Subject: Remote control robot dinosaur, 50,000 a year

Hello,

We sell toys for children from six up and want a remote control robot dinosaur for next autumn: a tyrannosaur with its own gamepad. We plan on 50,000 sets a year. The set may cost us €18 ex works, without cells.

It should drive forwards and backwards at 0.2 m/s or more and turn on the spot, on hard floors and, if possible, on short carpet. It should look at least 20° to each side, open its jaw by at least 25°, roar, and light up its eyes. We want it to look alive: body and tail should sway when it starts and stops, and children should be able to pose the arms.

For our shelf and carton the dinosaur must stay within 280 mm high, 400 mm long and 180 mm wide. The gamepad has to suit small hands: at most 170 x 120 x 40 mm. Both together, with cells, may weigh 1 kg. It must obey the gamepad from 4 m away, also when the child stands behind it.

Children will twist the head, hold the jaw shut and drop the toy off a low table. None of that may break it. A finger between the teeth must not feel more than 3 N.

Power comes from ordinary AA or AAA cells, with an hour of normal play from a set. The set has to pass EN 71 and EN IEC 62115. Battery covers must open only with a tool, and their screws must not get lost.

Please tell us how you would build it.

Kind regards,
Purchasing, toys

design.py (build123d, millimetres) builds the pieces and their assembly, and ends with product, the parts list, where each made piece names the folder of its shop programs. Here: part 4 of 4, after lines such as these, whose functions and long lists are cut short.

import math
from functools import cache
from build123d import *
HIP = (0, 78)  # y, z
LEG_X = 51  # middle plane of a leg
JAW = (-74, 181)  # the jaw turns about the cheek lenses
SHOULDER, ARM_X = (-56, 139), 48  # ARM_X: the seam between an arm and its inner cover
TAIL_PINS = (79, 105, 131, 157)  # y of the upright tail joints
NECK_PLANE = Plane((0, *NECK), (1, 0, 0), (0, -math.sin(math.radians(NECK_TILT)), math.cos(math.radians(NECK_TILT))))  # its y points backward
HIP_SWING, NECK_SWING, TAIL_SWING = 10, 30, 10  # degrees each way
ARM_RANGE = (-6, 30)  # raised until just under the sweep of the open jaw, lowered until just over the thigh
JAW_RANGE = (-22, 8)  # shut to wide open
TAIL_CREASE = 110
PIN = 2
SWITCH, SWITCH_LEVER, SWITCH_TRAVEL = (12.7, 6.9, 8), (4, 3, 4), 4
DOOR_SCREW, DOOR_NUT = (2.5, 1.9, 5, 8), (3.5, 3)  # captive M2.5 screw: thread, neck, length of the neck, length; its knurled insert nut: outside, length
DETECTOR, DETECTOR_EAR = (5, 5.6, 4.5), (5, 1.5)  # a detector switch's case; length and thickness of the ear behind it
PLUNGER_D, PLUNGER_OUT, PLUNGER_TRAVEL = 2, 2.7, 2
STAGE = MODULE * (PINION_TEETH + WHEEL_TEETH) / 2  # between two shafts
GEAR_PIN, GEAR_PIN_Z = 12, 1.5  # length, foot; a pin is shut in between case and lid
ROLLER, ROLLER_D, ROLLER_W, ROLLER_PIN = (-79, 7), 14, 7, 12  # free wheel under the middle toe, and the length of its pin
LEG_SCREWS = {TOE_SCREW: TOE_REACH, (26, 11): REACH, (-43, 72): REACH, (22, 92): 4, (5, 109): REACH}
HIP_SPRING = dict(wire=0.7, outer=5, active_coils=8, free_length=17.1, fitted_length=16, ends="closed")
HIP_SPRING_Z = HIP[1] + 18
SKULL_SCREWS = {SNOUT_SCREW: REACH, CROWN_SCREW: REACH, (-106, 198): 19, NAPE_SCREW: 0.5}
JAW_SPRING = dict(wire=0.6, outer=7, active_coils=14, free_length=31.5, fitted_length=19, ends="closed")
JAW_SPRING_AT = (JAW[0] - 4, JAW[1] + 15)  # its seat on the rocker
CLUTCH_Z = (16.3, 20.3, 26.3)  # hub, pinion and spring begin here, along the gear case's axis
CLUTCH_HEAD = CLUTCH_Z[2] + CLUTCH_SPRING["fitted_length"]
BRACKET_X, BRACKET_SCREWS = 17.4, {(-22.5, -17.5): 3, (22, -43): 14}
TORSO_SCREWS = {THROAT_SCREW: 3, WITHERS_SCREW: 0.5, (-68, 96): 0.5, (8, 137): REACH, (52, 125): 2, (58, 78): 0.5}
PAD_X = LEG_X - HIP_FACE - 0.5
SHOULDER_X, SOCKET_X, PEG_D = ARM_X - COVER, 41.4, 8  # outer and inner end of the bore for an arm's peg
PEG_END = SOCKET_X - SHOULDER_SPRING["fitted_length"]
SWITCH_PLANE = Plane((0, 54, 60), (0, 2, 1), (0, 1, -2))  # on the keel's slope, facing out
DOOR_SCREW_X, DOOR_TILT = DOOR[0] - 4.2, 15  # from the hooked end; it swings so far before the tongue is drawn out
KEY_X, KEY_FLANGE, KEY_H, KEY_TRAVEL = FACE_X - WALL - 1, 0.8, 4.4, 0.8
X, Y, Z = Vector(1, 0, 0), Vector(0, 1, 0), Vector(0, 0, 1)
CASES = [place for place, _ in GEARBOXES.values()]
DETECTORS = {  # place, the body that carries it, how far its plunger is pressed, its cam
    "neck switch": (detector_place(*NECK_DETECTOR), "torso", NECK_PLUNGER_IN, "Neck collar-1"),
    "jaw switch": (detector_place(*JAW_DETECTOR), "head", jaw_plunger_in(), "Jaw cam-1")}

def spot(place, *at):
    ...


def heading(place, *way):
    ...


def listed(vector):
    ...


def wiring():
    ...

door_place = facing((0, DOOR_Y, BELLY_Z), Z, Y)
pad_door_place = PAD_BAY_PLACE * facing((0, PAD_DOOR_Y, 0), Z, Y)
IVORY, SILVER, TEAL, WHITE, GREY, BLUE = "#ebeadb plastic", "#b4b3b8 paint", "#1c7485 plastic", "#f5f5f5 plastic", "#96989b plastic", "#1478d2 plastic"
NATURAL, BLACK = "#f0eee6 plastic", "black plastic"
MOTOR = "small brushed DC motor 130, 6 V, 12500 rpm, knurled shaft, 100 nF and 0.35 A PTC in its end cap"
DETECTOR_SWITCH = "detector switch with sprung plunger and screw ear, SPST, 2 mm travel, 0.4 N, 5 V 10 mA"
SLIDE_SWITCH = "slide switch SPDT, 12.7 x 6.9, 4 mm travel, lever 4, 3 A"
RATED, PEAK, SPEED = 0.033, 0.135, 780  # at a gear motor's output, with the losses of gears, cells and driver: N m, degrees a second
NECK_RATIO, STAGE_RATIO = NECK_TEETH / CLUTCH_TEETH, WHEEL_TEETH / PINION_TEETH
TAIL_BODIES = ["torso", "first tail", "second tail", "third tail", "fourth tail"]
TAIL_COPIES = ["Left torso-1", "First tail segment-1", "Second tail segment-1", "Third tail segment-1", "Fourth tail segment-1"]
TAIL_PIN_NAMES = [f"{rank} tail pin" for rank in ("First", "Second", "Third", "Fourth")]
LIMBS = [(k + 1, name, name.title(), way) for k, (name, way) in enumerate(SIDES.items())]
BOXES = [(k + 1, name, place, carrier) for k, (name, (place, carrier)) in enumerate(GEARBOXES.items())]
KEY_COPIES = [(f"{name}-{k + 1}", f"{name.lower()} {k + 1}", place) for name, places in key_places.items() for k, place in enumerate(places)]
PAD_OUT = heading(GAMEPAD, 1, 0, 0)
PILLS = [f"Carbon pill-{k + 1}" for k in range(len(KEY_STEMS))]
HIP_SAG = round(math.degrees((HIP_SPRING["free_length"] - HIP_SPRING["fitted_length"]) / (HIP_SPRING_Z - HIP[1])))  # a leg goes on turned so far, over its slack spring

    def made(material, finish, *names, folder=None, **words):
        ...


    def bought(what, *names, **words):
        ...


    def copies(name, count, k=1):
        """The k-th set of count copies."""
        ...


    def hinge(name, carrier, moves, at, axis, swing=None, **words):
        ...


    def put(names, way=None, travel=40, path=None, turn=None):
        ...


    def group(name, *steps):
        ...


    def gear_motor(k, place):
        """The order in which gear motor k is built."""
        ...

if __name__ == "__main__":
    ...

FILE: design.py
    def shut(k, name, place):
        """A door is hooked in and swung shut; its screw is driven through it into the nut."""
        way_out = [heading(place, 2, 0, -0.8), heading(place, 0, 0, -20)]
        return [put(name, path=way_out, turn=(place.position, heading(place, 0, 1, 0), DOOR_TILT)), put(f"Door screw-{k}", heading(place, 0, 0, -1), 20)]

    def detector_switch(k):
        return [put([f"Detector switch-{k}", f"Detector plunger-{k}"], -X, 20), put(f"Detector screw-{k}", -X, 20)]

    def limbs(k, name, title, way):
        """The order in which a half of the torso gets its leg and arm."""
        out = X * way
        return [
            put(f"Flank lens-{k}", out, 10),
            group(f"{name} leg", put(f"{title} inner leg-1"), gear_motor(k, CASES[k - 1]), put(f"@gear motor {k}", out, 60), put(f"{title} outer leg-1", out, 50),
                  group(f"{name} toes", put(f"{title} toes-1"), put(f"Roller-{k}", -Z, 20), put(f"Roller pin-{k}", -out, 40)), put(f"@{name} toes", -Y),
                  put(copies("Leg screw", len(LEG_SCREWS), k), -out, 50), put([f"Hip lens-{k}", f"Ankle lens-{k}"], out, 10)),
            put(f"Hip spring-{k}", out, 25), put(f"@{name} leg", out, 60, turn=(Vector(0, *HIP), X, HIP_SAG)), put(f"Hip connector-{k}", -out, 45), put(copies("Hip screw", 2, k), -out, 55),
            group(f"{name} arm", put(f"{title} arm cover-1"), put(f"{title} hand-1", out, 25), put(f"{title} arm-1", out, 25), put(copies("Arm screw", 3, k), -out, 20)),
            put(f"@{name} arm", out, 45), put(f"Shoulder spring-{k}", -out, 55), put(f"Shoulder washer-{k}", -out, 55), put(f"Shoulder screw-{k}", -out, 65)]

    product = {
        "name": "Remote-controlled robot tyrannosaur with gamepad",
        "yearly": 50000,
        "pieces": {
            **made("ABS", IVORY, *(f"{title} {part}" for title in ("Left", "Right") for part in ("torso", "skull", "outer leg", "inner leg", "arm", "arm cover")),
                   "Snout", "Jaw", "Jaw liner", "Battery box", "Battery door", "Neck bracket", "First tail segment", "Second tail segment", "Third tail segment", "Fourth tail segment"),
            **made("TPE", IVORY, "Tail tip"),
            **made("ABS", SILVER, "Crown", "Left toes", "Right toes", "Left hand", "Right hand"),
            **made("PC", TEAL, "Chest window", "Eye lens", "Cheek lens", "Hip lens"),
            **made("PC", TEAL, "Flank lens", "Ankle lens", folder="small_lens"),
            **made("acetal (POM)", NATURAL, "Motor pinion", "Cluster gear", "Output gear", "Roller", "Hip connector", "Clutch pinion", "Neck collar", "Jaw rocker"),
            **made("acetal (POM)", IVORY, "Jaw lever"),
            **made("PA6", NATURAL, "Gear case", "Gear lid", "Drive wheel", "Clutch hub", "Jaw cam"),
            **made("TPE", "black rubber", "Tyre"),
            **made("cold-heading steel C10C", "zinc steel", "Axle", "Roller pin", *TAIL_PIN_NAMES),
            **made("cold-heading steel C10C", "zinc steel", "Clutch shaft", set=True),
            **made("spring steel", "steel", "Hip spring", "Jaw spring", "Clutch spring", "Shoulder spring"),
            **made("FR4", "green plastic", "Main board", "Gamepad board"),
            **made("ABS", WHITE, "Gamepad front", "Gamepad back", "Gamepad door"),
            **made("ABS", GREY, "Sector key", "Centre key", "Bar key", "Oval key"),
            **made("PC", BLUE, "Power key", "Arc lens", "Grip tip", "Gamepad window"),
            **made("silicone", "#d8d8d8 rubber", "Key mat"),
            **bought("TAPPING 2.6x10", "Torso screw", "Leg screw", "Hip screw", "Skull screw", "Shoulder screw", "Bracket screw", "Gamepad screw"),
            **bought("TAPPING 2.2x6.5", "Board screw", "Box screw", "Detector screw", "Case screw", "Jaw screw", "Arm screw", "Gamepad board screw"),
            **bought("captive pan-head screw M2.5 x 8 with waisted shank, zinc steel", "Door screw", material="mild steel", finish="zinc steel", grams=0.45,
                     threads=[{"male": True, "d": DOOR_SCREW[0], "pitch": 0.45, "from": [0, 0, -DOOR_SCREW[2]], "to": [0, 0, -DOOR_SCREW[3]]}]),
            **bought("INSERT M2.5x3", "Door nut"),
            **bought("plain washer ISO7089 M1.6, 4 x 0.3, zinc steel", "Clutch washer", material="mild steel", finish="zinc steel", grams=0.02),
            **bought("woven polyester ribbon 8 x 0.15, cut to length", "Pull ribbon", material="fabric", finish="#c0281e fabric", grams=0.1, flexible=True),
            **bought("conductive carbon-silicone pill 3 x 0.5, under 100 ohm", "Carbon pill", material="silicone", finish="black rubber", grams=0.005),
            **bought(DETECTOR_SWITCH, "Detector switch", material="PA6", finish=BLACK, grams=0.25),
            **bought(DETECTOR_SWITCH, "Detector plunger", material="acetal (POM)", finish=NATURAL, grams=0.02),
            **bought(f"ISO2338 {PIN}x{GEAR_PIN}", "Gear pin"),
            **bought("ISO2338 3x30", "Jaw pin"),
            **bought("large or penny washer ISO7093 M3.5, 11 x 0.8, zinc steel", "Shoulder washer", material="mild steel", finish="zinc steel", grams=0.53),
            **bought("CELL AA", "AA cell"),
            **bought("CELL AAA", "AAA cell"),
            **bought("LED 3", "Eye LED", "Chest LED"),
            **bought(MOTOR, "Motor", material="steel", finish="zinc steel", grams=16.6),
            **bought(MOTOR, "Motor shaft", material="steel", finish="steel", grams=0.27),
            **bought(SLIDE_SWITCH, "Switch", material="steel", finish="zinc steel", grams=1.54),
            **bought(SLIDE_SWITCH, "Switch lever", material="PA6", finish=BLACK, grams=0.3),
            **bought("film-cone toy loudspeaker, 28 mm, 8 ohm, 0.5 W", "Speaker", material="steel", finish=BLACK, grams=5.5),
            **bought("infrared receiver module 38 kHz, 3.3 V, TSOP38238", "Infrared receiver", material="PC", finish=BLACK, grams=0.3),
            **{f"{cell} {kind} contact": {"bought": f"battery spring contact, {cell} {kind}, with {'sprung catch' if kind == 'link' else 'barbed tag'}, nickel-plated", "material": "spring steel", "finish": "nickel", "grams": grams * (1 + (kind == "link")), "flexible": True}
               for cell, grams in (("AA", 0.5), ("AAA", 0.3)) for kind in ("link", "plus", "minus")}},
        "bodies": {
            "torso": ["Left torso-1", "Right torso-1"],
            "switch lever": ["Switch lever-1"],
            **{name: [f"Detector plunger-{k + 1}"] for k, name in enumerate(DETECTORS)},
            "head": ["Left skull-1", "Right skull-1", "Snout-1", "Crown-1", "Neck collar-1", "Jaw pin-1", *copies("Skull screw", len(SKULL_SCREWS)), *copies("Eye lens", 2), *copies("Eye LED", 2), *copies("Cheek lens", 2), "Jaw spring-1",
                     "Detector switch-2", "Detector screw-2", "Gear case-3", "Gear lid-3", "Motor-3", *copies("Gear pin", 2, 3), *copies("Case screw", 2, 3)],
            "jaw": ["Jaw-1", "Jaw liner-1", "Jaw lever-1", *copies("Jaw screw", 4)],
            "jaw rocker": ["Jaw rocker-1"],
            "jaw cam": ["Jaw cam-1", "Axle-3", "Output gear-3"],
            "clutch": ["Clutch shaft-1", "Clutch hub-1", "Clutch pinion-1", "Clutch spring-1", "Clutch washer-1", "Output gear-4"],  # the pinion slips on the hub when the head is forced
            **{body: names for k, name, title, _ in LIMBS for body, names in {
                f"{name} leg": [f"{title} outer leg-1", f"{title} inner leg-1", f"{title} toes-1", *copies("Leg screw", len(LEG_SCREWS), k), *copies("Hip screw", 2, k), *copies("Gear pin", 2, k), *copies("Case screw", 2, k),
                                *(f"{piece}-{k}" for piece in ("Hip lens", "Ankle lens", "Roller pin", "Hip connector", "Gear case", "Gear lid", "Motor"))],
                f"{name} wheel": [f"{piece}-{k}" for piece in ("Drive wheel", "Tyre", "Axle", "Output gear")],
                f"{name} roller": [f"Roller-{k}"],
                f"{name} arm": [f"{title} arm-1", f"{title} hand-1", f"{title} arm cover-1", *copies("Arm screw", 3, k), *(f"{piece}-{k}" for piece in ("Shoulder spring", "Shoulder washer", "Shoulder screw"))]}.items()},
            **{body: names for k, name, _, _ in BOXES for body, names in {
                f"{name} stage 1": [f"Cluster gear-{2 * k - 1}"], f"{name} stage 2": [f"Cluster gear-{2 * k}"], f"{name} stage 3": [f"Motor shaft-{k}", f"Motor pinion-{k}"]}.items()},
            **{body: [copy, f"{pin}-1", *["Tail tip-1"][:body == TAIL_BODIES[-1]]] for body, copy, pin in zip(TAIL_BODIES[1:], TAIL_COPIES[1:], TAIL_PIN_NAMES)},
            **{body: [copy] for copy, body, _ in KEY_COPIES}},
        "joins": [
            *(join for k, _, _, _ in BOXES for join in (
                [f"Motor-{k}", f"Gear case-{k}", "snap"], [f"Motor pinion-{k}", f"Motor shaft-{k}", "press"], [f"Output gear-{k}", f"Axle-{k}" if k < 4 else "Clutch shaft-1", "press"])),
            *([tyre, wheel, "press"] for tyre, wheel in zip(copies("Tyre", 2), copies("Drive wheel", 2))),  # stretched on by 4%
            *(join for k, _, title, _ in LIMBS for join in (
                [f"Drive wheel-{k}", f"Axle-{k}", "press"], [f"Roller pin-{k}", f"{title} toes-1", "press"], [f"Eye LED-{k}", f"{title} skull-1", "glue"],
                *([f"{lens} lens-{k}", f"{title} {shell}-1", "glue"] for lens, shell in (("Hip", "outer leg"), ("Ankle", "outer leg"), ("Flank", "torso"), ("Eye", "skull"), ("Cheek", "skull"))))),
            *([f"{pin}-1", copy, "press"] for pin, copy in zip(TAIL_PIN_NAMES, TAIL_COPIES[1:])),
            ["Jaw cam-1", "Axle-3", "press"], ["Clutch hub-1", "Clutch shaft-1", "press"], ["Clutch shaft-1", "Clutch washer-1", "stake"], ["Speaker-1", "Right torso-1", "glue"],
            ["Tail tip-1", "Fourth tail segment-1", "glue"],  # the TPE takes polyolefin primer first, then cyanoacrylate over the whole plug and the face round it
            *([f"{cell} {pole} contact-1", bay, "snap"] for cell, bay in (("AA", "Battery box-1"), ("AAA", "Gamepad back-1")) for pole in ("plus", "minus")),
            *([link, "Battery box-1", "snap"] for link in copies("AA link contact", 3)), ["AAA link contact-1", "Gamepad back-1", "snap"],
            ["Door nut-1", "Battery box-1", "press"], ["Door nut-2", "Gamepad back-1", "press"], ["Pull ribbon-1", "Battery box-1", "glue"],
            *(["Crown-1", f"{title} skull-1", "snap"] for _, _, title, _ in LIMBS), *([copy, "Key mat-1", "overmould"] for copy in PILLS),
            ["Chest window-1", "Left torso-1", "glue"], ["Infrared receiver-2", "Left torso-1", "glue"],
            ["Chest LED-1", "Chest window-1", "glue"], ["Infrared receiver-1", "Chest window-1", "glue"], *([lens, "Gamepad front-1", "glue"] for lens in copies("Arc lens", 2))],
        "joints": [
            hinge("neck", "torso", "head", NECK_PLANE.origin, NECK_PLANE.z_dir, (-NECK_SWING, NECK_SWING)),
            *(hinge(body, "head", body, (0, *JAW), X, JAW_RANGE) for body in ("jaw rocker", "jaw")),
            *(joint for k, name, title, way in LIMBS for joint in (
                hinge(f"{name} hip", "torso", f"{name} leg", (way * PAD_X, *HIP), X, (-HIP_SWING, HIP_SWING), lifted=True),
                hinge(f"{name} roller", f"{name} leg", f"{name} roller", (way * LEG_X, *ROLLER), X),
                hinge(f"{name} shoulder", "torso", f"{name} arm", (way * SHOULDER_X, *SHOULDER), X, ARM_RANGE, holds_by=[f"{title} arm cover-1", f"{title} torso-1"]))),
            *(hinge(body, carrier, body, spot(place, n * STAGE, 0, 6), heading(place, 0, 0, 1) if carrier == "torso" else X)
              for _, name, place, carrier in BOXES for n, body in enumerate((name, *(f"{name} stage {n}" for n in (1, 2, 3))))),
            *(hinge(body, carrier, body, (0, pin, TAIL_CREASE), Z, (-TAIL_SWING, TAIL_SWING)) for carrier, body, pin in zip(TAIL_BODIES, TAIL_BODIES[1:], TAIL_PINS)),
            {"name": "switch", "type": "slide", "on": "torso", "moves": "switch lever", "at": listed(SWITCH_PLANE.origin), "axis": listed(SWITCH_PLANE.x_dir), "range": [0, SWITCH_TRAVEL], "holds_by": ["Switch-1", "Switch lever-1"]},
            *({"name": name, "type": "slide", "on": carrier, "moves": name, "at": listed(spot(place, 0, 0, DETECTOR[2] / 2)), "axis": listed(heading(place, -1, 0, 0)), "range": listed((-pressed, PLUNGER_TRAVEL - pressed))}
              for name, (place, carrier, pressed, _) in DETECTORS.items()),
            *({"name": body, "type": "slide", "on": "torso", "moves": body, "at": listed(place.position), "axis": listed(-PAD_OUT), "range": [0, KEY_TRAVEL]} for _, body, place in KEY_COPIES)],
        "stops": [
            *({"joint": "jaw", "at": end, "between": ["Jaw lever-1", "Left skull-1"]} for end in JAW_RANGE),
            *({"joint": "neck", "at": -way * NECK_SWING, "between": [f"{title} skull-1", f"{title} torso-1"]} for _, _, title, way in LIMBS),
            *({"joint": f"{name} {joint}", "at": end, "between": [f"{title} {piece}-1", f"{title} torso-1"]} for _, name, title, _ in LIMBS
              for joint, ends, piece in (("hip", (-HIP_SWING, HIP_SWING), "inner leg"), ("shoulder", ARM_RANGE, "arm cover")) for end in ends),
            *({"joint": body, "at": -way * TAIL_SWING, "between": [copy, f"{title} torso-1" if before in TAIL_COPIES[:1] else before]}
              for body, copy, before in zip(TAIL_BODIES[1:], TAIL_COPIES[1:], TAIL_COPIES) for _, _, title, way in LIMBS)],
        "couples": [
            {"follows": "clutch", "drive": "neck", "ratio": -NECK_RATIO, "between": ["Clutch pinion-1", "Neck collar-1"]},
            *({"follows": f"{name} stage {n}", "drive": f"{name} stage {n - 1}" if n > 1 else name, "ratio": -STAGE_RATIO, "between": [gears[n], gears[n - 1]]}
              for k, name, _, _ in BOXES for gears in [(f"Output gear-{k}", *copies("Cluster gear", 2, k), f"Motor pinion-{k}")] for n in (1, 2, 3))],
        "followers": [{"joint": "jaw rocker", "between": ["Jaw rocker-1", "Jaw cam-1"], "toward": -1}, {"joint": "jaw", "between": ["Jaw lever-1", "Jaw rocker-1"], "toward": 1},
                      *({"joint": name, "between": [f"Detector plunger-{k + 1}", cam], "toward": -1} for k, (name, (_, _, _, cam)) in enumerate(DETECTORS.items()))],
        "bends": [["Key mat-1", copy] for copy, _, _ in KEY_COPIES],
        "springs": [
            {"copy": "Jaw spring-1", "from": ["head", [0, JAW_SPRING_AT[0] - JAW_SPRING["fitted_length"], JAW_SPRING_AT[1]]], "to": ["jaw rocker", [0, *JAW_SPRING_AT]]},
            *({"copy": f"Shoulder spring-{k}", "from": ["torso", [way * SOCKET_X, *SHOULDER]], "to": [f"{name} arm", [way * PEG_END, *SHOULDER]]} for k, name, _, way in LIMBS),
            {"copy": "Clutch spring-1", "from": ["clutch", listed(spot(CASES[3], 0, 0, CLUTCH_Z[2]))], "to": ["clutch", listed(spot(CASES[3], 0, 0, CLUTCH_HEAD))]},
            *({"copy": f"Hip spring-{k}", "window": True, **{end: [body, [way * (PAD_X + 0.25), HIP[0] + y * HIP_SPRING["fitted_length"] / 2, HIP_SPRING_Z]] for end, body, y in (("from", "torso", -1), ("to", f"{name} leg", 1))}} for k, name, _, way in LIMBS)],
        "rolls": {"along": [0, -1, 0], "wheels": [[f"{name} {joint}", f"{copy}-{k}"] for k, name, _, _ in LIMBS for joint, copy in (("wheel", "Tyre"), ("roller", "Roller"))]},
        "drives": [
            *({"joint": name, "by": [f"Motor-{k}", f"Motor shaft-{k}"], "rated": RATED, "peak": PEAK, "speed": SPEED} for k, name, _, _ in BOXES[:3]),
            {"joint": "neck", "by": ["Motor-4", "Motor shaft-4"], "rated": 0.095, "peak": 0.14, "speed": SPEED / NECK_RATIO}],
        # Rails: 6 V from four AA cells, through the slide switch, a 3 A plug, a 1.5 A resettable fuse and a diode against reversed cells, 1.4 A in use and 2.6 A with all motors stalled; 3.3 V, 50 mA from the main board's regulator.
        # 6 V: first TB6612 -> left foot and right foot motors, through the hips; second TB6612 -> neck motor, and jaw motor through the neck; 0.3 A each, 0.8 A when one stalls alone.
        # The controller reads a shunt under each TB6612 and cuts a stalled motor within 0.3 s; behind that, each motor's PTC trips at 0.7 A.
        # 6 V: a transistor -> speaker; a transistor -> both eye LEDs, through the neck, and the chest LED.
        # 3.3 V: controller, sound memory, the infrared receivers in chest and saddle; the neck's switch, and the jaw's through the neck, each from an input to ground.
        # Gamepad: 3 V from two AAA cells, through a 0.2 A resettable fuse -> encoder, key matrix and infrared LED; it sleeps between key presses. Its stop key halts all four motors.
        "cables": wiring(),
        "beside": ["Gamepad front-1"],
        "order": [
            put("Left torso-1"), *limbs(*LIMBS[0]),
            group("battery box", put("Battery box-1"), put(["AA plus contact-1", "AA minus contact-1"], -Z), put(copies("AA link contact", 3), -Z), put("Door nut-1", Z, 35), put("Pull ribbon-1", -Z)),
            put("@battery box", -X), put("Box screw-1", -X, 45), put(["Switch-1", "Switch lever-1"], -X, 20), put("Main board-1", -X, 20), put(copies("Board screw", 4), -X, 30),
            group("chest", put("Chest window-1"), put(["Chest LED-1", "Infrared receiver-1"], Y, 15)), put("@chest", -X, 30), put("Infrared receiver-2", -X, 15), *detector_switch(1),
            gear_motor(4, CASES[3]), put("@gear motor 4", -X),
            group("head", put("Right skull-1"), put("Eye LED-2", X, 45), gear_motor(3, CASES[2]), put("@gear motor 3", X, 60),
                  group("jaw hinge", put("Jaw lever-1"), put("Jaw rocker-1", Z, 30), put("Jaw pin-1", X, 40)), put("@jaw hinge", X, 45), put("Jaw spring-1", X, 30), put("Neck collar-1", X, 50),
                  group("left skull", put("Left skull-1"), put("Eye LED-1", -X, 45), *detector_switch(2)), put("@left skull", X, 50), put("Snout-1", -Y, 30), put("Crown-1", Z), put(copies("Skull screw", len(SKULL_SCREWS)), -X, 75),
                  put(copies("Eye lens", 1) + copies("Cheek lens", 1), X, 15), put(copies("Eye lens", 1, 2) + copies("Cheek lens", 1, 2), -X, 15)),
            put("@head", -X, 120), put("Neck bracket-1", -X, 45), put(copies("Bracket screw", len(BRACKET_SCREWS)), -X, 50),
            group("right torso", put("Right torso-1"), put("Speaker-1", X, 30), *limbs(*LIMBS[1])), put("@right torso", -X, 90), put(copies("Torso screw", len(TORSO_SCREWS)), -X, 90),
            group("jaw", put("Jaw-1"), put("Jaw liner-1", Z, 30), put(copies("Jaw screw", 3), Z, 35)), put("@jaw", -Y, 90), put("Jaw screw-4", -Z, 20),
            *(step for copy, pin in zip(TAIL_COPIES[1:], TAIL_PIN_NAMES) for step in (put(copy, Y, 20), put(f"{pin}-1", -Z, 65))), put("Tail tip-1", Y, 15),
            *(put(cell, -Z) for cell in copies("AA cell", 4)[::-1]), *shut(1, "Battery door-1", door_place),
            group("gamepad", put("Gamepad front-1"), put(["Gamepad window-1", *copies("Arc lens", 2), *(copy for copy, _, _ in KEY_COPIES)], -PAD_OUT, 25),
                  group("key mat", put("Key mat-1"), put(PILLS, -PAD_OUT, 5)), put("@key mat", -PAD_OUT, 20), put("Gamepad board-1", -PAD_OUT, 20),
                  put(copies("Gamepad board screw", 6), -PAD_OUT, 20), put(copies("Grip tip", 2), -PAD_OUT, 20),
                  group("gamepad back", put("Gamepad back-1"), put([f"AAA {kind} contact-1" for kind in ("link", "plus", "minus")], -PAD_OUT, 25), put("Door nut-2", PAD_OUT, 15)),
                  put("@gamepad back", -PAD_OUT, 25), put(copies("Gamepad screw", 4), -PAD_OUT, 30),
                  *(put(cell, -PAD_OUT, 20) for cell in copies("AAA cell", 2)), *shut(2, "Gamepad door-1", pad_door_place)),
            put("@gamepad", Z, 50)],
        "show": [
            {"move": {"switch": SWITCH_TRAVEL, "power key 1": KEY_TRAVEL}, "seconds": 0.4}, {"light": True, "seconds": 0.3},
            {"move": {"power key 1": 0, "roll": 110, "neck": 25, **{body: -8 for body in TAIL_BODIES[1:]}, "left shoulder": 28, "right shoulder": -5, "left hip": -2}, "seconds": 1.5},
            {"move": {"jaw cam": 720, "neck": -25, **{body: 8 for body in TAIL_BODIES[1:]}, "left shoulder": -5, "right shoulder": 28, "left hip": 0, "right hip": -2}, "seconds": 2.3},
            {"move": {"jaw cam": 1080, "roll": 0, "neck": 0, **{body: 0 for body in TAIL_BODIES[1:]}, "left shoulder": 0, "right shoulder": 0, "right hip": 0}, "seconds": 1.5}],
        "spec": {"grams": 860, "volts": 6},  # estimated: 750 with cells, and 110 for the gamepad
    }
